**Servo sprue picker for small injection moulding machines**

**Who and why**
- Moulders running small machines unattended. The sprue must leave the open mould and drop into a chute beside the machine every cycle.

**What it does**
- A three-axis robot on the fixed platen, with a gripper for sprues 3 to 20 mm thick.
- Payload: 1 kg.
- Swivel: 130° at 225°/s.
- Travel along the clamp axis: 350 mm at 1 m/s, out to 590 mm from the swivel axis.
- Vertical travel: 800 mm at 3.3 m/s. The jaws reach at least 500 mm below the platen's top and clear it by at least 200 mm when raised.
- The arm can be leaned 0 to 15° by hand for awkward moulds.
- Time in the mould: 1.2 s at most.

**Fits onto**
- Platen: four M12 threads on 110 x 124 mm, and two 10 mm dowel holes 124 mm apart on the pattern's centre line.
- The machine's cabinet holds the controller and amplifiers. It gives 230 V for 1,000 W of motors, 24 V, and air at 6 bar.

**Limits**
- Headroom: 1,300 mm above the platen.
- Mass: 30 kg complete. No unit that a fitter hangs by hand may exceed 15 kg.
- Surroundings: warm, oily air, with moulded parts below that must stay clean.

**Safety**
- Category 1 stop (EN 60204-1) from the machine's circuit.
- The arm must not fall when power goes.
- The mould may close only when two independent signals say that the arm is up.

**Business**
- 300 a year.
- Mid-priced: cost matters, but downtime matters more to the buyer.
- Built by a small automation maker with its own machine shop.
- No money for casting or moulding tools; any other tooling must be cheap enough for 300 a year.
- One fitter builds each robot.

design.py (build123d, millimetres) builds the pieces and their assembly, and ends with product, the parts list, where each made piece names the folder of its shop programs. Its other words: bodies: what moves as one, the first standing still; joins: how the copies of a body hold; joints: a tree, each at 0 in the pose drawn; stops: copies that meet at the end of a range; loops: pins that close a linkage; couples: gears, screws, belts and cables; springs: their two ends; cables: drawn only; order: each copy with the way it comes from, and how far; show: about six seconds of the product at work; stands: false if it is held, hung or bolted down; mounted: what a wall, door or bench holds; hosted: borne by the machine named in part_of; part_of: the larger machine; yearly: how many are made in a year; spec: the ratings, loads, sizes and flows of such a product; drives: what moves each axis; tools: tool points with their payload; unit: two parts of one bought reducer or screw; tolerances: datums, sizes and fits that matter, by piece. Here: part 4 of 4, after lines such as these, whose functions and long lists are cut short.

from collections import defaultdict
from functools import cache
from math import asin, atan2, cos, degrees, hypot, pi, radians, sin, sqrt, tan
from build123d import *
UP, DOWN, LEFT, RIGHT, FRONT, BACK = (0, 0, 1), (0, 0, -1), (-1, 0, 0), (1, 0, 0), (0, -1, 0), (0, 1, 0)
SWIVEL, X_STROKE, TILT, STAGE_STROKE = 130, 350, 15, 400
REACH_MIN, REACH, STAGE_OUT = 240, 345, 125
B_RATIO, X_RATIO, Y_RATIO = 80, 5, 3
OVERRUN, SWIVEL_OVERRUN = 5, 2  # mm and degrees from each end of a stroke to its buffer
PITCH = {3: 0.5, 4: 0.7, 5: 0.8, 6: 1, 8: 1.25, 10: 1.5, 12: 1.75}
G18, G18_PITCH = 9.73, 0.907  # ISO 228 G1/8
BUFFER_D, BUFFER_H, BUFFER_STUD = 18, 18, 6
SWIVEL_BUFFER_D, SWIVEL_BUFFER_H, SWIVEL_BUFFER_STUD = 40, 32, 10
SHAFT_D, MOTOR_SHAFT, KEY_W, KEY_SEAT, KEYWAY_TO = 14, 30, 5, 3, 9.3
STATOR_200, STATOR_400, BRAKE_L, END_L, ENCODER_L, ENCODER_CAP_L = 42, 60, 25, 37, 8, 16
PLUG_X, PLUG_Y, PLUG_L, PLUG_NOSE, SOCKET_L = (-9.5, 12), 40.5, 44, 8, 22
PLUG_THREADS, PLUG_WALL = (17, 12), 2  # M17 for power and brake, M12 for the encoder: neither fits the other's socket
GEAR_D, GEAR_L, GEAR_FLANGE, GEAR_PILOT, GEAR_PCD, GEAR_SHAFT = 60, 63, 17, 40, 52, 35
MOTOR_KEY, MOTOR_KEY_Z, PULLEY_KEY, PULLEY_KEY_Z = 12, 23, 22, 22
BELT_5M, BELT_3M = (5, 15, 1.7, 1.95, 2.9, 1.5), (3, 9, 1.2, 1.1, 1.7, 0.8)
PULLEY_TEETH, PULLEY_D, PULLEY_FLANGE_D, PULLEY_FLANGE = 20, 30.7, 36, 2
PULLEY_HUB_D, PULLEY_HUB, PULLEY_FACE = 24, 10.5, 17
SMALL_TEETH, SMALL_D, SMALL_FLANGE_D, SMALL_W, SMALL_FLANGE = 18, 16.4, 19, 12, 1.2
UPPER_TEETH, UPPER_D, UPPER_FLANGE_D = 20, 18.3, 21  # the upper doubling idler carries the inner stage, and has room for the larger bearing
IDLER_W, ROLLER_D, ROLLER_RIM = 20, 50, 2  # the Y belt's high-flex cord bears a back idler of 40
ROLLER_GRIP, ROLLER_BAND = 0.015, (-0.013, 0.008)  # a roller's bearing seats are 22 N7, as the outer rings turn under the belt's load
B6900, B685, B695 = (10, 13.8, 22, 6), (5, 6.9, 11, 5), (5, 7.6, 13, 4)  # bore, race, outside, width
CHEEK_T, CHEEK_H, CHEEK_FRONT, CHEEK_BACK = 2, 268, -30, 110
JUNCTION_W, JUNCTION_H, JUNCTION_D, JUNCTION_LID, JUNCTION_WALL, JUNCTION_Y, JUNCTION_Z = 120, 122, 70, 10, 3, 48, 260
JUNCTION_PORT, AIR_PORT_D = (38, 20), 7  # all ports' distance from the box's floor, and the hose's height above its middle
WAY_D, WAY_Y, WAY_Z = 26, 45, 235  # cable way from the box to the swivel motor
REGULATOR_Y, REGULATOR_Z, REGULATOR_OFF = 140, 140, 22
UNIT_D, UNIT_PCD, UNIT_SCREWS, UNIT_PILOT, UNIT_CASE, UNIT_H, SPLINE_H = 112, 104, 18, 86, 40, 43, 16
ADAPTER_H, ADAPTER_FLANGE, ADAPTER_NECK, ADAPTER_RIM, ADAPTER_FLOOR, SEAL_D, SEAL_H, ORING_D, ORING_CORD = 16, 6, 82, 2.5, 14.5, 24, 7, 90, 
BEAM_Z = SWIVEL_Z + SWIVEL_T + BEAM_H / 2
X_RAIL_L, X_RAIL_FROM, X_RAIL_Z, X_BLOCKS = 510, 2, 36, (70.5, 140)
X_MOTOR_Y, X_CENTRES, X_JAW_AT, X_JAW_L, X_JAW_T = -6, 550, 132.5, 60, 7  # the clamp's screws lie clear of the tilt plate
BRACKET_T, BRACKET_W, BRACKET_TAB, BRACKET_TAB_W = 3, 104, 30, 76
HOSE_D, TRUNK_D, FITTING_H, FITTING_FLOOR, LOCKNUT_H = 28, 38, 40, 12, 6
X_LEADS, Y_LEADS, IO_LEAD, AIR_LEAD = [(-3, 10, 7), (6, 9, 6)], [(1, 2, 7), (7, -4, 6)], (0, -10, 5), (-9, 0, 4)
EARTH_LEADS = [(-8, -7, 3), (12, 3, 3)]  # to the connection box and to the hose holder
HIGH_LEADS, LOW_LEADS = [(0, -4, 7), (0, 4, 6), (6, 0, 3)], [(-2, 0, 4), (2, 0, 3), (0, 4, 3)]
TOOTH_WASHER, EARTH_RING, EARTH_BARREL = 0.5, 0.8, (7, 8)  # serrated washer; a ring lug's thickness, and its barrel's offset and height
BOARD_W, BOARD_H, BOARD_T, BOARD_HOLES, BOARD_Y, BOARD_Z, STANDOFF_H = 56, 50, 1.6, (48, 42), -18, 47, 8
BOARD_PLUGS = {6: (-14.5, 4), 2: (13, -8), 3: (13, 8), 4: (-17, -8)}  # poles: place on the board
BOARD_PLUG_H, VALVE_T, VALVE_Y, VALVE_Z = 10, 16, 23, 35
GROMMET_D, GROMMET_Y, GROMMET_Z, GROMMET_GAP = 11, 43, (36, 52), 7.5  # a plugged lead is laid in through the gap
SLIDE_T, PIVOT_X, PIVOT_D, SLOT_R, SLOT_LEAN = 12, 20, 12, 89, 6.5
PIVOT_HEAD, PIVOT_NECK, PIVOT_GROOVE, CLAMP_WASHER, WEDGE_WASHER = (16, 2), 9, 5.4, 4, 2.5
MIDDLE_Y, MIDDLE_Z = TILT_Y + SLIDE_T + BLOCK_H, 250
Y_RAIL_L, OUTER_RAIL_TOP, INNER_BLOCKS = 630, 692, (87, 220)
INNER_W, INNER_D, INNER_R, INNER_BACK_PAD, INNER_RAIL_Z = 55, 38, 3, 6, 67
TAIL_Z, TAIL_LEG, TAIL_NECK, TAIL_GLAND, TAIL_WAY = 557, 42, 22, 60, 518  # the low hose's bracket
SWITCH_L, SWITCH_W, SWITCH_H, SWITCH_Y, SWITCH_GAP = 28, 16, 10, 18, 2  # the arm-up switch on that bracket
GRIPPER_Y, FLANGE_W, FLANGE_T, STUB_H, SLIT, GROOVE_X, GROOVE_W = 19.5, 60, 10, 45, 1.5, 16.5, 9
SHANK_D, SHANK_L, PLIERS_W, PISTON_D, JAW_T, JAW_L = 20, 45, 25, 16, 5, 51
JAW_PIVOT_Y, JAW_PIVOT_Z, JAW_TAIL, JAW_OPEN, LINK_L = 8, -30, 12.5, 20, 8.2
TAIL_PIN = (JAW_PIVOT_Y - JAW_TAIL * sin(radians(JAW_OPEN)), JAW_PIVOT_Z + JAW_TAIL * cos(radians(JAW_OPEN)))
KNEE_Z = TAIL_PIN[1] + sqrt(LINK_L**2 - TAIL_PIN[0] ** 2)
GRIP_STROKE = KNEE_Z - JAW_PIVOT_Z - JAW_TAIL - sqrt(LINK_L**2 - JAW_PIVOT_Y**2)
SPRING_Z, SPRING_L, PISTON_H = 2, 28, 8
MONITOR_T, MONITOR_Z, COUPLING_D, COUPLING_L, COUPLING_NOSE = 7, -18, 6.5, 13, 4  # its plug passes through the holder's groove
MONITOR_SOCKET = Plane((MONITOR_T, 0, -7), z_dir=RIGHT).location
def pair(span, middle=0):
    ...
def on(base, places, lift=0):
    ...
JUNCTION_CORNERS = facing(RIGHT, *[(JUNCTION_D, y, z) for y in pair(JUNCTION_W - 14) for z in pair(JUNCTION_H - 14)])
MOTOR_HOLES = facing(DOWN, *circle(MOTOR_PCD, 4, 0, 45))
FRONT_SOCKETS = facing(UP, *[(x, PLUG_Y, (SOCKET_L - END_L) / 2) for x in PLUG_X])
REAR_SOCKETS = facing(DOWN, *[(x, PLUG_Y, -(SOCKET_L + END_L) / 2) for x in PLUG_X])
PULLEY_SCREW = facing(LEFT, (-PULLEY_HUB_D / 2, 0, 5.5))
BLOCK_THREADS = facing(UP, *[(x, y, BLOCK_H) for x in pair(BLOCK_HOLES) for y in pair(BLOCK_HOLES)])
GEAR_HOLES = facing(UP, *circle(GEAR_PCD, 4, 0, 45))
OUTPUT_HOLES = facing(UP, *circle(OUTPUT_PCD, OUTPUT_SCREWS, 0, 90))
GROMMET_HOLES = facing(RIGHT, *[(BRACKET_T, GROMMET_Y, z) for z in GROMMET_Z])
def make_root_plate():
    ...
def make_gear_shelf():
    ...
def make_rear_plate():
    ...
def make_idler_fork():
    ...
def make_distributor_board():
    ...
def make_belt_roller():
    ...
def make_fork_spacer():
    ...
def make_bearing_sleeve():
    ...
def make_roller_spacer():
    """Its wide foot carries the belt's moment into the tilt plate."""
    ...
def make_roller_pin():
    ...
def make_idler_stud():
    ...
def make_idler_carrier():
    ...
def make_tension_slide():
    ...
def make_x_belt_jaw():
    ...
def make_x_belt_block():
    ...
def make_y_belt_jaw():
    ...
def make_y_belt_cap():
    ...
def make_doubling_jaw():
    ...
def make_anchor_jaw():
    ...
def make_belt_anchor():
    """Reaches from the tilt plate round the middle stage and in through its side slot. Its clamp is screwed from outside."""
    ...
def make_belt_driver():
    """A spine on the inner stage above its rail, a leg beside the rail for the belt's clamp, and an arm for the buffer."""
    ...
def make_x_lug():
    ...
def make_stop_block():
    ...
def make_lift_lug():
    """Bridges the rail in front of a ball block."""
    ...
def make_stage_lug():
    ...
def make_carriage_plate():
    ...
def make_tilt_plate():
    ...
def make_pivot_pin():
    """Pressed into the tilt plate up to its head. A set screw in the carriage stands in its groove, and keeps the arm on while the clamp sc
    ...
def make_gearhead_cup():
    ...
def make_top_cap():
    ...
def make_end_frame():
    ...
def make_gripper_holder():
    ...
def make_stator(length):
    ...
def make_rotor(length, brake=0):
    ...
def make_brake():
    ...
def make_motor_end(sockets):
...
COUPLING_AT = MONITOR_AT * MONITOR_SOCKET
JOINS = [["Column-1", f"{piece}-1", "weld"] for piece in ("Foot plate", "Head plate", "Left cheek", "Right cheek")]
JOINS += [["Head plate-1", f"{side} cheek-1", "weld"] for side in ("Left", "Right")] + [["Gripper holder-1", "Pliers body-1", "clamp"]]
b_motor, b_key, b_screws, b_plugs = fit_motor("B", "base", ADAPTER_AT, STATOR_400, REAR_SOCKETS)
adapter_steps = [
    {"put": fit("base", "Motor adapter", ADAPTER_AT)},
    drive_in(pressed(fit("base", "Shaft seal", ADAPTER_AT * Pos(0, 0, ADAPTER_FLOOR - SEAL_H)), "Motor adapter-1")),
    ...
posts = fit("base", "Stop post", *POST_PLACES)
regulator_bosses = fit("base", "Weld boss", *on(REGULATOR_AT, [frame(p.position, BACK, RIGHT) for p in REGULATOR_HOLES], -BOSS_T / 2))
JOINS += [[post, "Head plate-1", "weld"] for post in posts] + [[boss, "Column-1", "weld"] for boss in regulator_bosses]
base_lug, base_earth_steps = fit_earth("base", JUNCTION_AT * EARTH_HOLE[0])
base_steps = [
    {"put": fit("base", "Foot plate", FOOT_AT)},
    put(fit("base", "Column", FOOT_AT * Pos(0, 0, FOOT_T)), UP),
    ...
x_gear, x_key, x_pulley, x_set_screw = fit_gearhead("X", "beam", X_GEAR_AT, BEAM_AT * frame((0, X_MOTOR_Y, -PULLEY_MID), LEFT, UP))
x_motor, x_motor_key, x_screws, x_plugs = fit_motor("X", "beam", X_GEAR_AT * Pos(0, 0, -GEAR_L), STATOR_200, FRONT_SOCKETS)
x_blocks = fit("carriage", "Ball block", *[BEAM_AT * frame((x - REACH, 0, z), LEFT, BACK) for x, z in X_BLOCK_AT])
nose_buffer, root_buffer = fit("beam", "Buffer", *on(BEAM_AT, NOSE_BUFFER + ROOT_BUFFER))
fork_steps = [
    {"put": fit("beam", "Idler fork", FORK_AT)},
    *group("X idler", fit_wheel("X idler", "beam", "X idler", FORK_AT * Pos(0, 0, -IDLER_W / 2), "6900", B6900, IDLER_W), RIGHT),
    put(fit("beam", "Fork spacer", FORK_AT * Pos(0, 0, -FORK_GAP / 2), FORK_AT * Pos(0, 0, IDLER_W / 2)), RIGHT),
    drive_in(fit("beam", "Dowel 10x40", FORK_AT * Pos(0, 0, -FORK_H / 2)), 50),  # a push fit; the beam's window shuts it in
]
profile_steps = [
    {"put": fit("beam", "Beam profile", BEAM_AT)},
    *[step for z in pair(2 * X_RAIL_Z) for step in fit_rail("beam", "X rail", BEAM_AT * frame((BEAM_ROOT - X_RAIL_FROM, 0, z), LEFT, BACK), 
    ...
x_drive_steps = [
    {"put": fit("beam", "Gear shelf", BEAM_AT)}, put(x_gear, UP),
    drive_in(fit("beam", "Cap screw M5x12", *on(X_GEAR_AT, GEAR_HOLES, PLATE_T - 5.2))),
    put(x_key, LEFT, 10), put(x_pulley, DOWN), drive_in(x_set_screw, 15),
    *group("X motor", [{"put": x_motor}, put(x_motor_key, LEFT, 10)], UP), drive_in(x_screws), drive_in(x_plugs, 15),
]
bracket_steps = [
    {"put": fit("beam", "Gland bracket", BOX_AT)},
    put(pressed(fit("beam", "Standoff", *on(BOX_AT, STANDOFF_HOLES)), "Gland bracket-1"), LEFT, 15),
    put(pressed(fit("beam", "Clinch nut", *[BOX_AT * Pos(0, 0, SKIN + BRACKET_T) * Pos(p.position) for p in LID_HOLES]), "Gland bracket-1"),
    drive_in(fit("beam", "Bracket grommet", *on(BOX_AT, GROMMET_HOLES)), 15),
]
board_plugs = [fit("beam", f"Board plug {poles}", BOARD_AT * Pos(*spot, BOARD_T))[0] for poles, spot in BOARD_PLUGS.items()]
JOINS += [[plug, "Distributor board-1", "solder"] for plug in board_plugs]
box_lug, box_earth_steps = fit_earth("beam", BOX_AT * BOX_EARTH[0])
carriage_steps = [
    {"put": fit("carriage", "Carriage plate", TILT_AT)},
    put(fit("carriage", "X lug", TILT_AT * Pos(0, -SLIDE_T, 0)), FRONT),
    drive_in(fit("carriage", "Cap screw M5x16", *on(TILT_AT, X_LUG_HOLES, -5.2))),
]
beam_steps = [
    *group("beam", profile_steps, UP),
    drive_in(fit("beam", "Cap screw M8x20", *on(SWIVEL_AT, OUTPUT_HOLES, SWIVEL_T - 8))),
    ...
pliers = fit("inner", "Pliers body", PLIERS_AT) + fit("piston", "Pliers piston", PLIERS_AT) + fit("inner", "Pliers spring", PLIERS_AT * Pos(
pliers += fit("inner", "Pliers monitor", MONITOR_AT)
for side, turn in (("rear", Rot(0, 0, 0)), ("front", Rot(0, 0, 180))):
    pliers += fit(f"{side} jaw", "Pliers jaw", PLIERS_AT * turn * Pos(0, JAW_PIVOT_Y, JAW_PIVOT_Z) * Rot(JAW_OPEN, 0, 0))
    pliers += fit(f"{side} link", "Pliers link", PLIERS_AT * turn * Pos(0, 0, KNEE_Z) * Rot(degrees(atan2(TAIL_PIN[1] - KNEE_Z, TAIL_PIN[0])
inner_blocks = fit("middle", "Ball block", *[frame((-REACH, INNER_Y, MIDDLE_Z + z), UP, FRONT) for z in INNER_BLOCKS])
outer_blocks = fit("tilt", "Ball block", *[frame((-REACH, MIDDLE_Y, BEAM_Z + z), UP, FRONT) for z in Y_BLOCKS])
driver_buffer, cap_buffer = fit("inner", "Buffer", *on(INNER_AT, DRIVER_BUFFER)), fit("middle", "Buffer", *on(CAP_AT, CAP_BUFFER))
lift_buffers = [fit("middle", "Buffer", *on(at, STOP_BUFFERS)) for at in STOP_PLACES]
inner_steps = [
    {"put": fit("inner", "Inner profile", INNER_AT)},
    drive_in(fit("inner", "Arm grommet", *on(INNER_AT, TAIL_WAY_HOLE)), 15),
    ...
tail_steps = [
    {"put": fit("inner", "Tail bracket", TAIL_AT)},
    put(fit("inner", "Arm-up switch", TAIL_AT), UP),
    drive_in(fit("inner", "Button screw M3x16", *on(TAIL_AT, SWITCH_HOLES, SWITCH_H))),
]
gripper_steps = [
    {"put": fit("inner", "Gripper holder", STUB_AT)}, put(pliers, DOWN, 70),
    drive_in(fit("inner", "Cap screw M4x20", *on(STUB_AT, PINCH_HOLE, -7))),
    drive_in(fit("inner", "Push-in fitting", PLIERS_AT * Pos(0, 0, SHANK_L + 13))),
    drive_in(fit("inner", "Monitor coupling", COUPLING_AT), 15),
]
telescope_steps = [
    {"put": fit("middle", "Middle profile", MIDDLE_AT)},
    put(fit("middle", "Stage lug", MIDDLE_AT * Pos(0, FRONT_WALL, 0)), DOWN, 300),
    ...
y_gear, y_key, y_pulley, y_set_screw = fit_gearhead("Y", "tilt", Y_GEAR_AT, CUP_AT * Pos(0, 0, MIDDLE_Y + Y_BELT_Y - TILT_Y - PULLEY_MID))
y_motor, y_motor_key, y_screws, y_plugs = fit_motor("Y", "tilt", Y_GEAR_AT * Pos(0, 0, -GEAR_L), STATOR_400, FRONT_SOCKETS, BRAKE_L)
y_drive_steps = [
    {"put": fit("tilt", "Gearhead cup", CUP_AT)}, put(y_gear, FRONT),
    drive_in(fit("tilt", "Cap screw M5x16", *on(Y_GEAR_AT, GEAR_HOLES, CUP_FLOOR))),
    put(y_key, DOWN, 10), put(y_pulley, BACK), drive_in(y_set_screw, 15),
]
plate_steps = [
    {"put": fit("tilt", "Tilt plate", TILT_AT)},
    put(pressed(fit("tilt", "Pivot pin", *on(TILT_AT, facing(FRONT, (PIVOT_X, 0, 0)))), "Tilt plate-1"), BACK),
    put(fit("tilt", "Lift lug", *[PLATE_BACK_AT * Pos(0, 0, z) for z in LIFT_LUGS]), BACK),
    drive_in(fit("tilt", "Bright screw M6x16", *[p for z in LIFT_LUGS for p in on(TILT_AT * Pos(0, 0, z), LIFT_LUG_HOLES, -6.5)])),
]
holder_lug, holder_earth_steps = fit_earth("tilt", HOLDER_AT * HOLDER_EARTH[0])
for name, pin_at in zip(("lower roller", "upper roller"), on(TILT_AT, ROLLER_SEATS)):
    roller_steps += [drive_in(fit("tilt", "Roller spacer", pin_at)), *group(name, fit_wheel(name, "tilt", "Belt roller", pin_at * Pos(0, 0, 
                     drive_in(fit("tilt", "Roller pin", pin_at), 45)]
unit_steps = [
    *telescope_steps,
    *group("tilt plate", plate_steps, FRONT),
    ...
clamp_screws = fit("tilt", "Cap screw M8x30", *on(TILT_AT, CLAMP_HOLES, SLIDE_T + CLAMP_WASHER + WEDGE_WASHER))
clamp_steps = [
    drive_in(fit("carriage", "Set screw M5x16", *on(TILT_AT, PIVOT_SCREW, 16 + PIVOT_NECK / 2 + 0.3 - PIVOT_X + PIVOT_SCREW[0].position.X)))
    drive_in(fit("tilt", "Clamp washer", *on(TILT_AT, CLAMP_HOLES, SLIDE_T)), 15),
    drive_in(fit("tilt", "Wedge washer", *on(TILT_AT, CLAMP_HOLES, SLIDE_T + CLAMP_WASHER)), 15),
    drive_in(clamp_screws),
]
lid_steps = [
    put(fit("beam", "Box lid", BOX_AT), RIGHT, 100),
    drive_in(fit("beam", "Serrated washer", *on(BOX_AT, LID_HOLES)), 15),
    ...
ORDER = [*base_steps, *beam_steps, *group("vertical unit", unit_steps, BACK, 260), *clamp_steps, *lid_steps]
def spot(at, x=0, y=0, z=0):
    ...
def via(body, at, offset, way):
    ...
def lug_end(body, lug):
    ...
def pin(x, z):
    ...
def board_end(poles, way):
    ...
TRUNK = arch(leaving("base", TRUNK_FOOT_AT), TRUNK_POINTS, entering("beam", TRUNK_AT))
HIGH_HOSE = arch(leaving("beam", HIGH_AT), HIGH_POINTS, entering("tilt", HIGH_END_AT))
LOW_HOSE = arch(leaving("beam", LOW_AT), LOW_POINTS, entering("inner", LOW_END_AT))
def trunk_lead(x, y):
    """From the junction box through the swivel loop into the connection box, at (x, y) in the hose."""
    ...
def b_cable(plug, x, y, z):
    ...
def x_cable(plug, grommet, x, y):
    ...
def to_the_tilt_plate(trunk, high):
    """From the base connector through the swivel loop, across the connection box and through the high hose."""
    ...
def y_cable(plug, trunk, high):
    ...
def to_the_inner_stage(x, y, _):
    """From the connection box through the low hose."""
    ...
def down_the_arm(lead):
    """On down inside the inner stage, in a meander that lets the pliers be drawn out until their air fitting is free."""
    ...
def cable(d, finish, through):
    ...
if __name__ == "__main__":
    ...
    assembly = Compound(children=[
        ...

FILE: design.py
        *[at * make_root_plate() for at in AT["Root plate"]],  # Root plate
        *[at * make_gear_shelf() for at in AT["Gear shelf"]],  # Gear shelf
        *[at * make_rear_plate() for at in AT["Rear plate"]],  # Rear plate
        *[at * make_idler_fork() for at in AT["Idler fork"]],  # Idler fork
        *[at * make_x_belt_jaw() for at in AT["X belt jaw"]],  # X belt jaw
        *[at * make_x_belt_block() for at in AT["X belt block"]],  # X belt block
        *[at * make_carriage_plate() for at in AT["Carriage plate"]],  # Carriage plate
        *[at * make_tilt_plate() for at in AT["Tilt plate"]],  # Tilt plate
        *[at * make_gearhead_cup() for at in AT["Gearhead cup"]],  # Gearhead cup
        *[at * make_y_belt_jaw() for at in AT["Y belt jaw"]],  # Y belt jaw
        *[at * make_y_belt_cap() for at in AT["Y belt cap"]],  # Y belt cap
        *[at * make_doubling_jaw() for at in AT["Doubling jaw"]],  # Doubling jaw
        *[at * make_anchor_jaw() for at in AT["Anchor jaw"]],  # Anchor jaw
        *[at * make_belt_anchor() for at in AT["Belt anchor"]],  # Belt anchor
        *[at * make_belt_driver() for at in AT["Belt driver"]],  # Belt driver
        *[at * make_idler_carrier() for at in AT["Idler carrier"]],  # Idler carrier
        *[at * make_tension_slide() for at in AT["Tension slide"]],  # Tension slide
        *[at * make_x_lug() for at in AT["X lug"]],  # X lug
        *[at * make_stop_block() for at in AT["Stop block"]],  # Stop block
        *[at * make_lift_lug() for at in AT["Lift lug"]],  # Lift lug
        *[at * make_stage_lug() for at in AT["Stage lug"]],  # Stage lug
        *[at * make_top_cap() for at in AT["Top cap"]],  # Top cap
        *[at * make_end_frame() for at in AT["End frame"]],  # End frame
        *[at * make_gripper_holder() for at in AT["Gripper holder"]],  # Gripper holder
        *[at * make_belt_roller() for at in AT["Belt roller"]],  # Belt roller
        *[at * make_fork_spacer() for at in AT["Fork spacer"]],  # Fork spacer
        *[at * make_bearing_sleeve() for at in AT["Bearing sleeve"]],  # Bearing sleeve
        *[at * make_roller_spacer() for at in AT["Roller spacer"]],  # Roller spacer
        *[at * make_pivot_pin() for at in AT["Pivot pin"]],  # Pivot pin
        *[at * make_roller_pin() for at in AT["Roller pin"]],  # Roller pin
        *[at * make_idler_stud() for at in AT["Idler stud"]],  # Idler stud
        *[at * make_distributor_board() for at in AT["Distributor board"]],  # Distributor board
        *[at * make_stator(STATOR_400) for at in AT["B stator"]],  # B stator
        *[at * make_rotor(STATOR_400) for at in AT["B rotor"]],  # B rotor
        *[at * make_motor_end(REAR_SOCKETS) for at in AT["B motor end"]],  # B motor end
        *[at * make_encoder() for at in AT["B encoder"]],  # B encoder
        *[at * make_encoder_cap() for at in AT["B encoder cap"]],  # B encoder cap
        *[at * make_stator(STATOR_200) for at in AT["X stator"]],  # X stator
        *[at * make_rotor(STATOR_200) for at in AT["X rotor"]],  # X rotor
        *[at * make_motor_end(FRONT_SOCKETS) for at in AT["X motor end"]],  # X motor end
        *[at * make_encoder() for at in AT["X encoder"]],  # X encoder
        *[at * make_encoder_cap() for at in AT["X encoder cap"]],  # X encoder cap
        *[at * make_stator(STATOR_400) for at in AT["Y stator"]],  # Y stator
        *[at * make_rotor(STATOR_400, BRAKE_L) for at in AT["Y rotor"]],  # Y rotor
        *[at * make_motor_end(FRONT_SOCKETS) for at in AT["Y motor end"]],  # Y motor end
        *[at * make_encoder() for at in AT["Y encoder"]],  # Y encoder
        *[at * make_encoder_cap() for at in AT["Y encoder cap"]],  # Y encoder cap
        *[at * make_brake() for at in AT["Y brake"]],  # Y brake
        *[at * make_gear_housing() for at in AT["X gear housing"]],  # X gear housing
        *[at * make_sun_shaft() for at in AT["X sun shaft"]],  # X sun shaft
        *[at * make_planet_carrier() for at in AT["X planet carrier"]],  # X planet carrier
        *[at * make_gear_housing() for at in AT["Y gear housing"]],  # Y gear housing
        *[at * make_sun_shaft() for at in AT["Y sun shaft"]],  # Y sun shaft
        *[at * make_planet_carrier() for at in AT["Y planet carrier"]],  # Y planet carrier
        *[at * make_circular_spline() for at in AT["Circular spline"]],  # Circular spline
        *[at * make_crossed_roller_outer() for at in AT["Crossed roller outer"]],  # Crossed roller outer
        *[at * make_crossed_roller_inner() for at in AT["Crossed roller inner"]],  # Crossed roller inner
        *[at * make_flexspline() for at in AT["Flexspline"]],  # Flexspline
        *[at * make_wave_generator() for at in AT["Wave generator"]],  # Wave generator
        *[at * make_shaft_seal() for at in AT["Shaft seal"]],  # Shaft seal
        *[at * make_o_ring() for at in AT["O-ring"]],  # O-ring
        *[at * make_key(MOTOR_KEY) for at in AT["Motor key"]],  # Motor key
        *[at * make_key(PULLEY_KEY) for at in AT["Pulley key"]],  # Pulley key
        *[at * make_motor_plug(PLUG_THREADS[0]) for at in AT["Power plug"]],  # Power plug
        *[at * make_motor_plug(PLUG_THREADS[1]) for at in AT["Encoder plug"]],  # Encoder plug
        *[at * make_rail(X_RAIL_L) for at in AT["X rail"]],  # X rail
        *[at * make_rail(Y_RAIL_L) for at in AT["Y rail"]],  # Y rail
        *[at * make_ball_block() for at in AT["Ball block"]],  # Ball block
        *[at * make_rail_cap() for at in AT["Rail cap"]],  # Rail cap
        *[at * make_buffer(BUFFER_D, BUFFER_H, 5, BUFFER_STUD) for at in AT["Buffer"]],  # Buffer
        *[at * make_buffer(SWIVEL_BUFFER_D, SWIVEL_BUFFER_H, 8, SWIVEL_BUFFER_STUD) for at in AT["Swivel buffer"]],  # Swivel buffer
        *[at * make_drive_pulley() for at in AT["Drive pulley"]],  # Drive pulley
        *[at * make_x_idler() for at in AT["X idler"]],  # X idler
        *[at * make_doubling_idler() for at in AT["Doubling idler"]],  # Doubling idler
        *[at * make_upper_doubling_idler() for at in AT["Upper doubling idler"]],  # Upper doubling idler
        *[at * make_looped_belt(BELT_5M, X_CENTRES, PULLEY_TEETH, PULLEY_D) for at in AT["X belt"]],  # X belt
        *[at * make_y_belt_run() for at in AT["Y belt run"]],  # Y belt run
        *[at * make_y_belt_bight() for at in AT["Y belt bight"]],  # Y belt bight
        *[at * make_doubling_belt() for at in AT["Doubling belt"]],  # Doubling belt
        *[at * make_inner_ring(B6900) for at in AT["Bearing 6900 inner"]],  # Bearing 6900 inner
        *[at * make_outer_ring(B6900) for at in AT["Bearing 6900 outer"]],  # Bearing 6900 outer
        *[at * make_inner_ring(B685) for at in AT["Bearing 685 inner"]],  # Bearing 685 inner
        *[at * make_outer_ring(B685) for at in AT["Bearing 685 outer"]],  # Bearing 685 outer
        *[at * make_inner_ring(B695) for at in AT["Bearing 695 inner"]],  # Bearing 695 inner
        *[at * make_outer_ring(B695) for at in AT["Bearing 695 outer"]],  # Bearing 695 outer
        *[at * make_pliers_body() for at in AT["Pliers body"]],  # Pliers body
        *[at * make_pliers_piston() for at in AT["Pliers piston"]],  # Pliers piston
        *[at * make_pliers_spring() for at in AT["Pliers spring"]],  # Pliers spring
        *[at * make_pliers_link() for at in AT["Pliers link"]],  # Pliers link
        *[at * make_pliers_jaw() for at in AT["Pliers jaw"]],  # Pliers jaw
        *[at * make_pliers_monitor() for at in AT["Pliers monitor"]],  # Pliers monitor
        *[at * make_monitor_coupling() for at in AT["Monitor coupling"]],  # Monitor coupling
        *[at * make_arm_up_switch() for at in AT["Arm-up switch"]],  # Arm-up switch
        *[at * make_push_in_fitting() for at in AT["Push-in fitting"]],  # Push-in fitting
        *[at * make_hose_fitting(25, HOSE_D) for at in AT["Hose fitting M25"]],  # Hose fitting M25
        *[at * make_hose_fitting(40, TRUNK_D) for at in AT["Hose fitting M40"]],  # Hose fitting M40
        *[at * make_nut(25, 30, LOCKNUT_H) for at in AT["Locknut M25"]],  # Locknut M25
        *[at * make_nut(40, 46, LOCKNUT_H) for at in AT["Locknut M40"]],  # Locknut M40
        *[at * make_column_plug() for at in AT["Column plug"]],  # Column plug
        *[at * make_grommet(7, GROMMET_D, BRACKET_T) for at in AT["Bracket grommet"]],  # Bracket grommet
        *[at * make_grommet(8, GROMMET_D, INNER_BACK_PAD) for at in AT["Arm grommet"]],  # Arm grommet
        *[at * make_grommet(4, AIR_PORT_D, JUNCTION_WALL) for at in AT["Air grommet"]],  # Air grommet
        *[at * make_cable_grip(40, *X_LEADS, *Y_LEADS, IO_LEAD, AIR_LEAD, *EARTH_LEADS) for at in AT["Trunk cable grip"]],  # Trunk cable grip
        *[at * make_cable_grip(25, *HIGH_LEADS) for at in AT["Motor cable grip"]],  # Motor cable grip
        *[at * make_cable_grip(25, *LOW_LEADS) for at in AT["Gripper cable grip"]],  # Gripper cable grip
        *[at * make_grommet(20, WAY_D, CHEEK_T + JUNCTION_WALL) for at in AT["Pedestal grommet"]],  # Pedestal grommet
        *[at * make_junction_box() for at in AT["Junction box"]],  # Junction box
        *[at * make_junction_lid() for at in AT["Junction lid"]],  # Junction lid
        *[at * make_base_connector() for at in AT["Base connector"]],  # Base connector
        *[at * make_filter_regulator() for at in AT["Filter regulator"]],  # Filter regulator
        *[at * make_valve() for at in AT["Valve"]],  # Valve
        *[at * make_board_plug(6) for at in AT["Board plug 6"]],  # Board plug 6
        *[at * make_board_plug(4) for at in AT["Board plug 4"]],  # Board plug 4
        *[at * make_board_plug(2) for at in AT["Board plug 2"]],  # Board plug 2
        *[at * make_board_plug(3) for at in AT["Board plug 3"]],  # Board plug 3
        *[at * make_eye_bolt() for at in AT["Eye bolt"]],  # Eye bolt
        *[at * make_cap_screw(5, 16) for at in AT["Cap screw M5x16"]],  # Cap screw M5x16
        *[at * make_cap_screw(5, 12) for at in AT["Cap screw M5x12"]],  # Cap screw M5x12
        *[at * make_cap_screw(12, 35) for at in AT["Cap screw M12x35"]],  # Cap screw M12x35
        *[at * make_cap_screw(4, 14) for at in AT["Cap screw M4x14"]],  # Cap screw M4x14
        *[at * make_cap_screw(6, 16) for at in AT["Cap screw M6x16"]],  # Cap screw M6x16
        *[at * make_cap_screw(5, 20) for at in AT["Cap screw M5x20"]],  # Cap screw M5x20
        *[at * make_cap_screw(8, 20) for at in AT["Cap screw M8x20"]],  # Cap screw M8x20
        *[at * make_cap_screw(8, 25) for at in AT["Cap screw M8x25"]],  # Cap screw M8x25
        *[at * make_cap_screw(4, 12) for at in AT["Cap screw M4x12"]],  # Cap screw M4x12
        *[at * make_cap_screw(4, 25) for at in AT["Cap screw M4x25"]],  # Cap screw M4x25
        *[at * make_cap_screw(3, 25) for at in AT["Cap screw M3x25"]],  # Cap screw M3x25
        *[at * make_cap_screw(4, 20) for at in AT["Cap screw M4x20"]],  # Cap screw M4x20
        *[at * make_cap_screw(4, 40) for at in AT["Cap screw M4x40"]],  # Cap screw M4x40
        *[at * make_cap_screw(4, 55) for at in AT["Cap screw M4x55"]],  # Cap screw M4x55
        *[at * make_cap_screw(5, 45) for at in AT["Cap screw M5x45"]],  # Cap screw M5x45
        *[at * make_cap_screw(8, 30) for at in AT["Cap screw M8x30"]],  # Cap screw M8x30
        *[at * make_cap_screw(6, 16) for at in AT["Bright screw M6x16"]],  # Bright screw M6x16
        *[at * make_cap_screw(6, 20) for at in AT["Bright screw M6x20"]],  # Bright screw M6x20
        *[at * make_button_screw(4, 8) for at in AT["Button screw M4x8"]],  # Button screw M4x8
        *[at * make_button_screw(4, 12) for at in AT["Button screw M4x12"]],  # Button screw M4x12
        *[at * make_button_screw(5, 10) for at in AT["Button screw M5x10"]],  # Button screw M5x10
        *[at * make_button_screw(3, 6) for at in AT["Button screw M3x6"]],  # Button screw M3x6
        *[at * make_button_screw(3, 10) for at in AT["Button screw M3x10"]],  # Button screw M3x10
        *[at * make_button_screw(4, 10) for at in AT["Button screw M4x10"]],  # Button screw M4x10
        *[at * make_button_screw(3, 16) for at in AT["Button screw M3x16"]],  # Button screw M3x16
        *[at * make_button_screw(5, 12) for at in AT["Button screw M5x12"]],  # Button screw M5x12
        *[at * make_button_screw(4, 8) for at in AT["Stud screw"]],  # Stud screw
        *[at * make_button_screw(4, 12) for at in AT["Earth screw"]],  # Earth screw
        *[at * make_set_screw(4, 5) for at in AT["Set screw M4x5"]],  # Set screw M4x5
        *[at * make_set_screw(5, 16) for at in AT["Set screw M5x16"]],  # Set screw M5x16
        *[at * make_dowel(10, 24) for at in AT["Dowel 10x24"]],  # Dowel 10x24
        *[at * make_dowel(10, 40) for at in AT["Dowel 10x40"]],  # Dowel 10x40
        *[at * make_dowel(6, 20) for at in AT["Dowel 6x20"]],  # Dowel 6x20
        *[at * make_washer(13, 24, 2.5) for at in AT["Washer M12"]],  # Washer M12
        *[at * make_washer(4.3, 9, 0.8) for at in AT["Washer M4"]],  # Washer M4
        *[at * make_washer(4.3, 12, 1) for at in AT["Wide washer"]],  # Wide washer
        *[at * make_washer(8.4, 23, CLAMP_WASHER) for at in AT["Clamp washer"]],  # Clamp washer
        *[at * make_washer(8.7, 13.5, WEDGE_WASHER) for at in AT["Wedge washer"]],  # Wedge washer
        *[at * make_ring_lug() for at in AT["Ring lug"]],  # Ring lug
        *[at * make_washer(4.3, 8, TOOTH_WASHER) for at in AT["Serrated washer"]],  # Serrated washer
        *[at * make_nut(4, 7, 3.2) for at in AT["Nut M4"]],  # Nut M4
        *[at * make_nut(5, 8, 2.5) for at in AT["Thin nut M5"]],  # Thin nut M5
        *[at * make_e_clip() for at in AT["E-clip"]],  # E-clip
        *[at * make_clinch_nut() for at in AT["Clinch nut"]],  # Clinch nut
        *[at * make_standoff() for at in AT["Standoff"]],  # Standoff
    ])


def made(material, finish, *names, **more):
    return {name: {"folder": name.lower().replace(" ", "_"), "material": material, "finish": finish, **more} for name in names}


def bought(name, material, finish, grams, *threads):
    return {"bought": name, "material": material, "finish": finish, "grams": grams, **({"threads": list(threads)} if threads else {})}


def female(d, places, depth, pitch=None):
    return [{"male": False, "d": d, "pitch": pitch or PITCH[d], "from": spot(p), "to": spot(p, z=-depth)} for p in places]


def male(d, length, pitch=None):
    return {"male": True, "d": d, "pitch": pitch or PITCH[d], "from": [0, 0, 0], "to": [0, 0, -length]}


def motor_pieces(axis, name, stator_grams, rotor_grams, sockets):
    return {f"{axis} stator": bought(name, "aluminium", "aluminium", stator_grams),
            f"{axis} rotor": bought(name, "steel", "steel", rotor_grams, *female(5, [Pos(0, 0, MOTOR_SHAFT)], 12)),
            f"{axis} motor end": bought(name, "aluminium", "black paint", 170, *[t for d, socket in zip(PLUG_THREADS, sockets) for t in female(d, [socket], PLUG_NOSE + 2, 1)]),
            f"{axis} encoder": bought(name, "aluminium", "aluminium", 70),
            f"{axis} encoder cap": bought(name, "aluminium", "black paint", 40)}


def gearhead_pieces(axis, ratio):
    name = f"planetary gearbox size 60, {ratio}:1, 28 Nm"
    return {f"{axis} gear housing": bought(name, "steel", "black paint", 560, *female(5, GEAR_HOLES + on(Pos(0, 0, -GEAR_L), MOTOR_HOLES), 12)),
            f"{axis} sun shaft": bought(name, "steel", "steel", 90), f"{axis} planet carrier": bought(name, "steel", "steel", 250)}


def hinge(name, carrier, at, axis, **more):
    return {"name": name, "type": "hinge", "on": carrier, "moves": name, "at": spot(at), "axis": axis, **more}


B_MOTOR = "AC servomotor 58 mm, 230 V 400 W, 1.27 Nm, 3000 rpm, multiturn absolute encoder, PTC thermal protector"
X_MOTOR = "AC servomotor 58 mm, 230 V 200 W, 0.64 Nm, 3000 rpm, multiturn absolute encoder, PTC thermal protector"
Y_MOTOR_NAME = B_MOTOR + ", spring-applied brake 24 V 2 Nm"
REDUCER = f"flat strain wave reducer unit size 32, {B_RATIO}:1, 79 Nm rated and 213 Nm peak, with crossed roller bearing for 313 Nm"
PLIERS = "pneumatic sprue pliers, 20 mm shank, single-acting cylinder 16 mm, 6 bar, with PNP monitor 24 V"
Y_BELT = "toothed belt HTD 5M-15, polyurethane with high-flex steel cord for back idlers from 40 mm, open length"
GREY_WHITE, EARTH_GREEN = "#e7e7e2 paint", "#9ac832 plastic"  # RAL 9002; green and yellow
FEED, SMALL_FEED = PULLEY_TEETH * BELT_5M[0] / 360, UPPER_TEETH * BELT_3M[0] / 360  # mm of belt a degree
X_RANGE, Y_RANGE = [REACH_MIN - REACH, REACH_MIN + X_STROKE - REACH], [-STAGE_OUT, STAGE_STROKE - STAGE_OUT]

product = {
    "name": "Servo sprue picker with swivel, demoulding axis and telescopic arm",
    "yearly": 300,
    "pieces": {
        **made("mild steel S235", GREY_WHITE, "Foot plate", "Column", "Left cheek", "Right cheek", "Weld boss"),
        **made("structural steel S355", GREY_WHITE, "Head plate", "Stop post"),
        **made("aluminium 5052-H32", GREY_WHITE, "Drive cover", "Beam cover", "Motor hatch", "Back cover"),
        **made("aluminium 5052-H32", "#66666b paint", "Box lid", "Gland bracket"),
        **made("aluminium 5052-H32", "black paint", "Hose holder"),
        **made("structural steel S355", "black paint", "Tail bracket"),
        **made("mild steel S235", "zinc steel", "Switch flag"),
        **made("aluminium 6063-T6", "aluminium", "Beam profile", "Middle profile", "Inner profile"),
        **made("aluminium 6061-T6", "aluminium", "Motor adapter", "Swivel plate", "Stop lug", "Nose plate", "Root plate", "Gear shelf", "Rear plate", "Idler fork", "X belt jaw", "X belt block", "X lug",
               "Carriage plate", "Tilt plate", "Gearhead cup", "Y belt jaw", "Y belt cap", "Doubling jaw", "Anchor jaw", "Belt anchor", "Belt driver", "Idler carrier", "Tension slide",
               "Stop block", "Lift lug", "Stage lug", "Top cap", "End frame", "Gripper holder", "Belt roller"),
        **made("stainless steel 303", "stainless steel", "Fork spacer", "Bearing sleeve", "Roller spacer", "Pivot pin"),
        **made("alloy steel 42CrMo4", "blackened steel", "Roller pin", "Idler stud"),  # from quenched and tempered bar
        **made("FR4", "green plastic", "Distributor board"),
        **motor_pieces("B", B_MOTOR, 680, 340, REAR_SOCKETS),
        **motor_pieces("X", X_MOTOR, 450, 250, FRONT_SOCKETS),
        **motor_pieces("Y", Y_MOTOR_NAME, 680, 390, FRONT_SOCKETS),
        "Y brake": bought(Y_MOTOR_NAME, "steel", "black paint", 300),
        **gearhead_pieces("X", X_RATIO),
        **gearhead_pieces("Y", Y_RATIO),
        "Circular spline": bought(REDUCER, "steel", "steel", 580),
        "Crossed roller outer": bought(REDUCER, "steel", "steel", 860),
        "Crossed roller inner": bought(REDUCER, "steel", "steel", 570, *female(8, on(Pos(0, 0, UNIT_H), OUTPUT_HOLES), 12)),
        "Flexspline": bought(REDUCER, "steel", "steel", 90),
        "Wave generator": bought(REDUCER, "steel", "steel", 300),
        "Shaft seal": bought("rotary shaft seal 14 x 24 x 7", "rubber NBR", "black rubber", 4),
        "O-ring": {"bought": f"ORING {ORING_D}x{ORING_CORD}"},
        "Motor key": bought(f"parallel key DIN 6885 A 5 x 5 x {MOTOR_KEY}", "steel", "steel", 2),
        "Pulley key": bought(f"parallel key DIN 6885 A 5 x 5 x {PULLEY_KEY}", "steel", "steel", 4),
        "Power plug": bought("keyed M17 power plug, 6 poles and earth, 630 V 14 A", "zinc", "black plastic", 50, male(PLUG_THREADS[0], PLUG_NOSE, 1)),
        "Encoder plug": bought("A-coded M12 signal plug, 8 poles, shielded, 30 V 2 A", "PA6", "black plastic", 20, male(PLUG_THREADS[1], PLUG_NOSE, 1)),
        "X rail": bought(f"profile rail size 15 x {X_RAIL_L}, hardened and ground", "steel", "steel", 1.25 * X_RAIL_L),
        "Y rail": bought(f"profile rail size 15 x {Y_RAIL_L}, hardened and ground", "steel", "steel", 1.25 * Y_RAIL_L),
        "Ball block": bought("ball block size 15 with wipers and built-in lubricant store for 20,000 km", "steel", "steel", 150, *female(4, BLOCK_THREADS, 7)),
        "Rail cap": bought("rail hole cap C4", "PP", "#1f8a62 plastic", 0.1),
        "Buffer": bought("polyurethane buffer 18 x 18 with M5 stud, 10 J", "TPU", "black rubber", 8, male(5, BUFFER_STUD)),
        "Swivel buffer": bought("polyurethane buffer 40 x 32 with M8 stud, 70 J", "TPU", "black rubber", 65, male(8, SWIVEL_BUFFER_STUD)),
        "Drive pulley": bought(f"timing pulley HTD 5M-15, {PULLEY_TEETH} teeth, flanged, bore {SHAFT_D} with keyway", "aluminium", "aluminium", 36, *female(4, PULLEY_SCREW, (PULLEY_HUB_D - SHAFT_D) / 2)),
        "X idler": bought(f"toothed idler HTD 5M-15, {PULLEY_TEETH} teeth, flanged, seats for two 6900", "aluminium", "aluminium", 22),
        "Doubling idler": bought(f"toothed idler HTD 3M-9, {SMALL_TEETH} teeth, flanged, seats for two 685", "aluminium", "aluminium", 4),
        "Upper doubling idler": bought(f"toothed idler HTD 3M-9, {UPPER_TEETH} teeth, flanged, seats for two 695", "aluminium", "aluminium", 4),
        "X belt": bought("toothed belt HTD 5M-15, polyurethane with steel cord, open length 1200", "TPU", "black rubber", 75),
        "Y belt run": bought(Y_BELT, "TPU", "black rubber", 38),
        "Y belt bight": bought(Y_BELT, "TPU", "black rubber", 22),
        "Doubling belt": bought("toothed belt HTD 3M-9, polyurethane with steel cord, open length 1311", "TPU", "black rubber", 35),
        **{f"Bearing {size} {which}": {"bought": f"BEARING {size}"} for size in (6900, 685, 695) for which in ("inner", "outer")},
        "Pliers body": bought(PLIERS, "aluminium", "black paint", 62, *female(G18, [Pos(0, 0, SHANK_L + 13)], 8, G18_PITCH)),
        "Pliers piston": bought(PLIERS, "steel", "steel", 24),
        "Pliers spring": bought(PLIERS, "spring steel", "steel", 2),
        "Pliers link": bought(PLIERS, "steel", "blackened steel", 2),
        "Pliers jaw": bought(PLIERS, "steel", "blackened steel", 21),
        "Pliers monitor": bought(PLIERS, "PA6", "light grey plastic", 6, *female(5, [MONITOR_SOCKET], COUPLING_NOSE + 1, 0.5)),
        "Monitor coupling": bought("keyed M5 plug, 3 poles, 60 V 1 A", "PA6", "light grey plastic", 2, male(5, COUPLING_NOSE, 0.5)),
        "Arm-up switch": bought("inductive block switch 28 x 16 x 10, 24 V, range 3 mm, antivalent PNP outputs", "PA6", "black plastic", 12),
        "Push-in fitting": bought("push-in fitting G1/8 for 4 mm tube", "brass", "nickel", 9, male(G18, 6, G18_PITCH)),
        "Hose fitting M25": bought("divisible swivel fitting M25 for slit corrugated hose 28 mm", "PA6", "black plastic", 20, male(25, 11, 1.5)),
        "Hose fitting M40": bought("divisible swivel fitting M40 for slit corrugated hose 38 mm", "PA6", "black plastic", 32, male(40, 11, 1.5)),
        "Locknut M25": bought("gland locknut M25 x 1.5", "PA6", "black plastic", 3, *female(25, [Pos(0, 0, LOCKNUT_H)], LOCKNUT_H, 1.5)),
        "Locknut M40": bought("gland locknut M40 x 1.5", "PA6", "black plastic", 6, *female(40, [Pos(0, 0, LOCKNUT_H)], LOCKNUT_H, 1.5)),
        "Column plug": bought("blanking plug 120 x 60", "TPE", "light grey plastic", 20),
        "Bracket grommet": bought("slit cable grommet 7 x 11 x 3", "rubber EPDM", "black rubber", 1),
        "Arm grommet": bought("slit cable grommet 8 x 11 x 6", "rubber EPDM", "black rubber", 1),
        "Air grommet": bought("cable grommet 4 x 7 x 3", "rubber EPDM", "black rubber", 0.5),
        "Trunk cable grip": bought("slit strain relief insert for M40 fitting, 8 holes", "TPE", "black rubber", 8),
        "Motor cable grip": bought("slit strain relief insert for M25 fitting, holes 7, 6 and 3", "TPE", "black rubber", 2),
        "Gripper cable grip": bought("slit strain relief insert for M25 fitting, holes 4, 3 and 3", "TPE", "black rubber", 3),
        "Pedestal grommet": bought("slit cable grommet 20 x 26 x 5", "rubber EPDM", "black rubber", 3),
        "Junction box": bought("die-cast enclosure 122 x 120 x 80, supplied drilled", "aluminium", GREY_WHITE, 440, *female(4, JUNCTION_CORNERS, 12)),
        "Junction lid": bought("lid for die-cast enclosure 122 x 120", "aluminium", GREY_WHITE, 170),
        "Base connector": bought("heavy-duty connector size 10 B, bulkhead housing and insert, 42 poles and earth, 250 V 10 A", "aluminium", "grey paint", 190),
        "Filter regulator": bought("filter regulator with gauge and bracket, push-in ports 6 mm in and 4 mm out, 0.5 to 8 bar", "aluminium", "dark grey paint", 190),
        "Valve": bought("3/2 solenoid valve 24 V 1.8 W, 4 mm push-in ports, 100 l/min", "aluminium", "grey plastic", 45),
        **{f"Board plug {poles}": bought(f"JST XH header and plug, {poles} poles, 3 A", "PA6", "white plastic", 1) for poles in BOARD_PLUGS},
        "Eye bolt": bought("eye bolt DIN 580 M10", "steel", "zinc steel", 110, male(10, 17)),
        **{name: {"bought": f"ISO4762 {name.split()[-1]}", "finish": "blackened steel"} for name in AT if name.startswith("Cap screw")},
        **{name: {"bought": f"ISO4762 {name.split()[-1]}", "finish": "zinc steel"} for name in AT if name.startswith("Bright screw")},
        **{name: {"bought": f"ISO7380 {name.split()[-1]}"} for name in AT if name.startswith("Button screw")},
        **{name: {"bought": f"ISO4026 {name.split()[-1]}"} for name in AT if name.startswith("Set screw")},
        **{name: {"bought": f"ISO2338 {name.split()[-1]}"} for name in AT if name.startswith("Dowel")},
        "Cap screw M12x35": {"bought": "ISO4762 M12x35", "finish": "blackened steel", "hosted": True},
        "Earth screw": {"bought": "ISO7380 M4x12", "finish": "brass"},
        "Stud screw": {"bought": "ISO7380 M4x8", "finish": "blackened steel"},
        "Washer M12": {"bought": "ISO7089 M12"},
        "Washer M4": {"bought": "ISO7089 M4", "finish": "blackened steel"},
        "Wide washer": bought("washer ISO 7093 4.3 x 12 x 1", "steel", "blackened steel", 0.8),
        "Clamp washer": bought("hardened washer DIN 6340 8.4 x 23 x 4", "steel", "zinc steel", 11),
        "Wedge washer": bought("wedge-lock washer pair M8, 8.7 x 13.5 x 2.5", "steel", "zinc steel", 1.5),
        "Ring lug": bought("angled ring lug M4 for 2.5 mm2", "copper", "tin", 1),
        "Serrated washer": bought("serrated lock washer DIN 6798 A 4.3", "spring steel", "zinc steel", 0.2),
        "Nut M4": {"bought": "ISO4032 M4"},
        "Thin nut M5": {"bought": "ISO4035 M5"},
        "E-clip": {"bought": "DIN6799 4"},
        "Clinch nut": {"bought": "CLINCH M4"},
        "Standoff": {"bought": f"STANDOFF M3x{STANDOFF_H}"},
    },
    "bodies": dict(BODIES),
    "joins": JOINS,

    # The controller swivels only with the arm retracted. The driven ranges are the working strokes; the buffers stand beyond them.
    # Two M8 screws in the arc slots squeeze the carriage plate against the tilt plate.
    "joints": [
        {"name": "swivel", "type": "hinge", "on": "base", "moves": "beam", "at": spot(SWIVEL_AT), "axis": DOWN, "range": [0, SWIVEL]},
        {"name": "demould", "type": "slide", "on": "beam", "moves": "carriage", "at": [-REACH, 0, BEAM_Z], "axis": LEFT, "range": X_RANGE},
        hinge("tilt", "carriage", TILT_AT * Pos(PIVOT_X, 0, 0), BACK, range=[0, TILT], holds_by=["Tilt plate-1", "Carriage plate-1"]),
        {"name": "lift", "type": "slide", "on": "tilt", "moves": "middle", "at": [-REACH, MIDDLE_Y, BEAM_Z], "axis": DOWN, "range": Y_RANGE},
        {"name": "telescope", "type": "slide", "on": "middle", "moves": "inner", "at": spot(place_of(inner_blocks[0])), "axis": DOWN, "range": Y_RANGE},
        {"name": "grip", "type": "slide", "on": "inner", "moves": "piston", "at": spot(PLIERS_AT), "axis": DOWN, "range": [0, GRIP_STROKE]},
        *[hinge(f"{side} jaw", "inner", PLIERS_AT * Pos(0, s * JAW_PIVOT_Y, JAW_PIVOT_Z), (-s, 0, 0)) for side, s in (("rear", 1), ("front", -1))],
        *[hinge(f"{side} link", "piston", PLIERS_AT * Pos(0, 0, KNEE_Z), RIGHT) for side in ("rear", "front")],
        hinge("B rotor", "base", ADAPTER_AT, DOWN),
        hinge("X pulley", "beam", X_GEAR_AT, UP),
        hinge("X rotor", "beam", X_GEAR_AT, UP),
        hinge("X idler", "beam", FORK_AT, UP),
        hinge("Y pulley", "tilt", Y_GEAR_AT, BACK),
        hinge("Y rotor", "tilt", Y_GEAR_AT, BACK),
        *[hinge(f"{side} roller", "tilt", at * Pos(0, 0, IDLER_W / 2), FRONT) for side, at in zip(("lower", "upper"), AT["Belt roller"])],
        *[hinge(f"{side} doubling idler", "middle", at * Pos(0, 0, SMALL_W / 2), FRONT) for side, at in zip(("lower", "upper"), AT["Doubling idler"] + AT["Upper doubling idler"])],
    ],
    "stops": [
        {"joint": "swivel", "at": -SWIVEL_OVERRUN, "between": ["Stop lug-1", "Swivel buffer-1"]},
        {"joint": "swivel", "at": SWIVEL + SWIVEL_OVERRUN, "between": ["Stop lug-1", "Swivel buffer-2"]},
        {"joint": "demould", "at": X_RANGE[0] - OVERRUN, "between": ["X belt block-1", root_buffer]},
        {"joint": "demould", "at": X_RANGE[1] + OVERRUN, "between": ["X lug-1", nose_buffer]},
        {"joint": "lift", "at": Y_RANGE[0] - OVERRUN, "between": [lift_buffers[0][0], "Lift lug-1"]},
        {"joint": "lift", "at": Y_RANGE[1] + OVERRUN, "between": [lift_buffers[1][0], "Lift lug-2"]},
        {"joint": "telescope", "at": Y_RANGE[0] - OVERRUN, "between": ["Belt driver-1", *cap_buffer]},
        {"joint": "telescope", "at": Y_RANGE[1] + OVERRUN, "between": [*driver_buffer, "Stage lug-1"]},
        *[{"joint": "tilt", "at": end, "between": [clamp_screws[0], "Carriage plate-1"]} for end in (0, TILT)],
        *[{"joint": "grip", "at": end, "between": ["Pliers piston-1", "Pliers body-1"]} for end in (0, GRIP_STROKE)],
    ],
    "loops": [{"between": [f"{side} link", f"{side} jaw"], "at": spot(PLIERS_AT, 4 * s, s * TAIL_PIN[0], TAIL_PIN[1]), "axis": RIGHT} for side, s in (("rear", 1), ("front", -1))],
    "springs": [{"copy": "Pliers spring-1", "from": ["inner", spot(PLIERS_AT, z=SPRING_Z)], "to": ["piston", spot(PLIERS_AT, z=SPRING_Z + SPRING_L)]}],
    "couples": [
        {"follows": "B rotor", "drive": "swivel", "ratio": -B_RATIO, "between": ["Wave generator-1", "Flexspline-1"], "unit": True},
        {"follows": "X pulley", "drive": "demould", "ratio": 1 / FEED, "between": [*x_pulley, "X belt jaw-1"], "belt": "X belt-1"},
        {"follows": "X rotor", "drive": "X pulley", "ratio": X_RATIO, "between": ["X sun shaft-1", "X planet carrier-1"], "unit": True},
        {"follows": "X idler", "drive": "X pulley", "between": ["X idler-1", *x_pulley], "belt": "X belt-1"},
        *[{"follows": f"{side} roller", "drive": "lift", "ratio": 360 / (pi * ROLLER_D), "between": [f"Belt roller-{k}", "Y belt run-1"], "friction": True} for side, k in (("lower", 1), ("upper", 2))],
        {"follows": "Y pulley", "drive": "lift", "ratio": 1 / FEED, "between": [*y_pulley, "Y belt run-1"], "belt": "Y belt bight-1"},
        {"follows": "Y rotor", "drive": "Y pulley", "ratio": Y_RATIO, "between": ["Y sun shaft-1", "Y planet carrier-1"], "unit": True},
        {"follows": "telescope", "drive": "lift", "ratio": 1, "between": ["Doubling jaw-1", "Anchor jaw-1"], "belt": "Doubling belt-1"},
        {"follows": "upper doubling idler", "drive": "telescope", "ratio": 1 / SMALL_FEED, "between": ["Upper doubling idler-1", "Doubling jaw-1"], "belt": "Doubling belt-1"},
        {"follows": "lower doubling idler", "drive": "upper doubling idler", "between": ["Doubling idler-1", "Upper doubling idler-1"], "belt": "Doubling belt-1"},
    ],
    "drives": [
        # B: motor torque x ratio x 0.7; X and Y: motor torque x ratio x 0.9 over the pulley's pitch radius of 15.9 mm
        # At full reach with 1 kg the swivel's bearing carries 90 Nm at rest and 260 Nm at the lift's peak force, of the 313 Nm that it allows.
        {"joint": "swivel", "by": ["B stator-1", "B rotor-1"], "rated": 70, "peak": 200, "speed": 225},
        {"joint": "demould", "by": ["X stator-1", "X rotor-1"], "rated": 180, "peak": 500, "speed": 1000},
        {"joint": "lift", "by": ["Y stator-1", "Y rotor-1"], "rated": 215, "peak": 620, "speed": 1650, "brake": True},
        {"joint": "grip", "by": ["Pliers body-1", "Pliers piston-1"], "rated": 100, "peak": 120, "speed": 100},
    ],
    "tools": [{"on": "Pliers body-1", "at": spot(PLIERS_AT, z=JAW_PIVOT_Z - 35), "payload_kg": 1}],
    # Supply rails, all from the moulding machine's cabinet through the base connector:
    #   325 V link (230 V, 10 A fuse) -> amplifier B, 2.6 A rated, 7.8 A peak -> orange cable 4 x 0.75 -> B motor
    #                                 -> amplifier X, 1.5 A rated, 4.5 A peak -> orange cable 4 x 0.75, swivel loop -> X motor
    #                                 -> amplifier Y, 2.6 A rated, 7.8 A peak -> black cable 4 x 0.75 + 2 x 0.34, swivel loop, high hose -> Y motor
    #   24 V 0.5 A, amplifier Y's safe brake output -> the two thin cores of that cable -> Y brake
    #   5 V 0.2 A from each amplifier's encoder input -> cable of 8 cores beside each motor cable, green to B and X, black to Y -> encoder and PTC
    #   24 V 0.5 A, the fieldbus I/O module with one output and three inputs -> grey cable 6 x 0.14, swivel loop -> distributor board J1
    #       J2 -> black lead, 2 cores -> valve, 75 mA;  J3 -> blue lead, 3 cores, low hose, inner stage, plug -> gripper monitor, 10 mA
    #       J4 -> black lead, 4 cores, low hose -> arm-up switch, 10 mA. The mould may close and B may turn only while its two outputs and Y's encoder all say that the arm is up.
    #   earth -> three green and yellow wires of 2.5 mm2 -> earth screws in the pedestal, in gland bracket and beam, and in hose holder and tilt plate;
    #       the box lid through its serrated washers; one core of each motor cable -> that motor's frame
    #   air, 6 bar -> filter regulator -> swivel loop -> valve -> low hose, inner stage -> pliers; unpowered, the valve vents them and their spring opens them
    # Each amplifier limits its motor's current and trips on its PTC.
    # The machine's stop button and door switches give a stop of category 1 (SS1) on two channels: all three amplifiers brake at peak current into their resistors,
    # B from full speed in 0.13 s and 15 degrees, X in 0.04 s and 20 mm. After 0.2 s the safety relay takes the torque off and drops Y's brake.
    # On a loss of power or a tripped amplifier, relays that fall shut short the windings of B and X through resistors, and Y's brake falls in.
    "cables": [
        cable(TRUNK_D, "black plastic", TRUNK),
        cable(HOSE_D, "black plastic", HIGH_HOSE),
        cable(HOSE_D, "black plastic", LOW_HOSE),
        cable(7, "orange plastic", b_cable(b_plugs[0], -2, 4, -18)),
        cable(6, "green plastic", b_cable(b_plugs[1], 6, -4, -18)),
        *[cable(d, f"{colour} plastic", x_cable(plug, hole, x, y)) for colour, plug, hole, (x, y, d) in zip(("orange", "green"), x_plugs, GROMMET_HOLES[::-1], X_LEADS)],
        *[cable(trunk[2], "black plastic", y_cable(plug, trunk, high)) for plug, trunk, high in zip(y_plugs, Y_LEADS, HIGH_LEADS)],
        cable(IO_LEAD[2], "grey plastic", [pin(0, 18), *trunk_lead(*IO_LEAD[:2]), board_end(6, LEFT)]),
        cable(3, "black plastic", [board_end(2, RIGHT), via("beam", VALVE_AT, (32, -14, -4), (0, 1, -0.6)), via("beam", VALVE_AT, (VALVE_T - 1, 0, -13), LEFT)]),
        cable(3, EARTH_GREEN, [pin(-12, 0), via("base", place_of(base_lug), (26, 12, 4), (-1, -0.6, 0)), lug_end("base", base_lug)]),
        cable(3, EARTH_GREEN, [pin(-12, 15), *trunk_lead(*EARTH_LEADS[0][:2]), via("beam", BOX_AT, (32, -7, 77), (-1, 0.2, 0)), lug_end("beam", box_lug)]),
        cable(3, EARTH_GREEN, [*to_the_tilt_plate(EARTH_LEADS[1], HIGH_LEADS[2]), lug_end("tilt", holder_lug)]),
        cable(4, "#3f8fd6 plastic", [via("base", REGULATOR_AT, (REGULATOR_OFF, -20, 0), FRONT), via("base", JUNCTION_AT, (JUNCTION_PORT[0], 10, -JUNCTION_H / 2 - 10), UP),
                                     via("base", JUNCTION_AT, (JUNCTION_PORT[0], 10, -JUNCTION_H / 2 + 10), UP), *trunk_lead(*AIR_LEAD[:2]),
                                     via("beam", VALVE_AT, (26, -16, 40), (-1, 0.6, 0)), via("beam", VALVE_AT, (VALVE_T / 2, -5, 25), DOWN)]),
        cable(4, "#3f8fd6 plastic", [via("beam", VALVE_AT, (VALVE_T / 2, 5, 25), UP), *down_the_arm(LOW_LEADS[0]), via("inner", PLIERS_AT, (0, 0, SHANK_L + 27), DOWN)]),
        cable(3, "#6fa8dc plastic", [board_end(3, RIGHT), via("beam", BOX_AT, (34, 7, 70), (0, 1, 1)), *down_the_arm(LOW_LEADS[1]), via("inner", STUB_AT, (21, 0, STUB_H + 5), DOWN),
                                     via("inner", STUB_AT, (21, 0, 4), DOWN), via("inner", STUB_AT, (31, 0, -7), (1, 0, -0.2)), via("inner", STUB_AT, (44, 0, -22), DOWN),
                                     via("inner", COUPLING_AT, (COUPLING_L, 0, 0), LEFT)]),
        cable(3, "black plastic", [board_end(4, RIGHT), via("beam", BOX_AT, (42, 0, 46), (0, 1, 0.4)), *to_the_inner_stage(*LOW_LEADS[2]), via("inner", TAIL_AT, (-16, TAIL_GLAND - 8, -30), (-1, -0.8, 0)),
                                   via("inner", TAIL_AT, (-32, SWITCH_Y + 6, -10), (0, -0.4, 1)), via("inner", TAIL_AT, (TAIL_NECK / 2 - SWITCH_L, SWITCH_Y, SWITCH_H / 2), RIGHT)]),
    ],
    "order": ORDER,
    "tolerances": {"Belt roller": {"features": [{"at": [0, 0, z], "d": B6900[2] - ROLLER_GRIP, "size": ROLLER_BAND} for z in pair(IDLER_W - B6900[3], IDLER_W / 2)]}},
    "show": [
        {"move": {"demould": 60}, "seconds": 0.4},
        {"move": {"lift": 150}, "seconds": 0.7},
        {"move": {"demould": -90}, "seconds": 0.5},
        {"move": {"grip": GRIP_STROKE}, "seconds": 0.3},
        {"move": {"demould": 200}, "seconds": 0.7},
        {"move": {"lift": -120}, "seconds": 0.7},
        {"move": {"swivel": SWIVEL, "demould": 80}, "seconds": 1.2},
        {"move": {"grip": 0}, "seconds": 0.3},
        {"move": {"swivel": 0, "demould": 0}, "seconds": 1.2},
        {"move": {"lift": 0}, "seconds": 0.5},
    ],
    "stands": False,
    "mounted": ["Foot plate-1"],
    "part_of": "injection moulding machine",
    "spec": {"grams": 30000, "volts": 230, "watts": 1000,
             "flows": [{"of": "air", "bar": 6, "in": spot(PLIERS_AT, z=SHANK_L + 25), "out": spot(PLIERS_AT, z=SHANK_L - 2), "bore": 2.5}]},
}
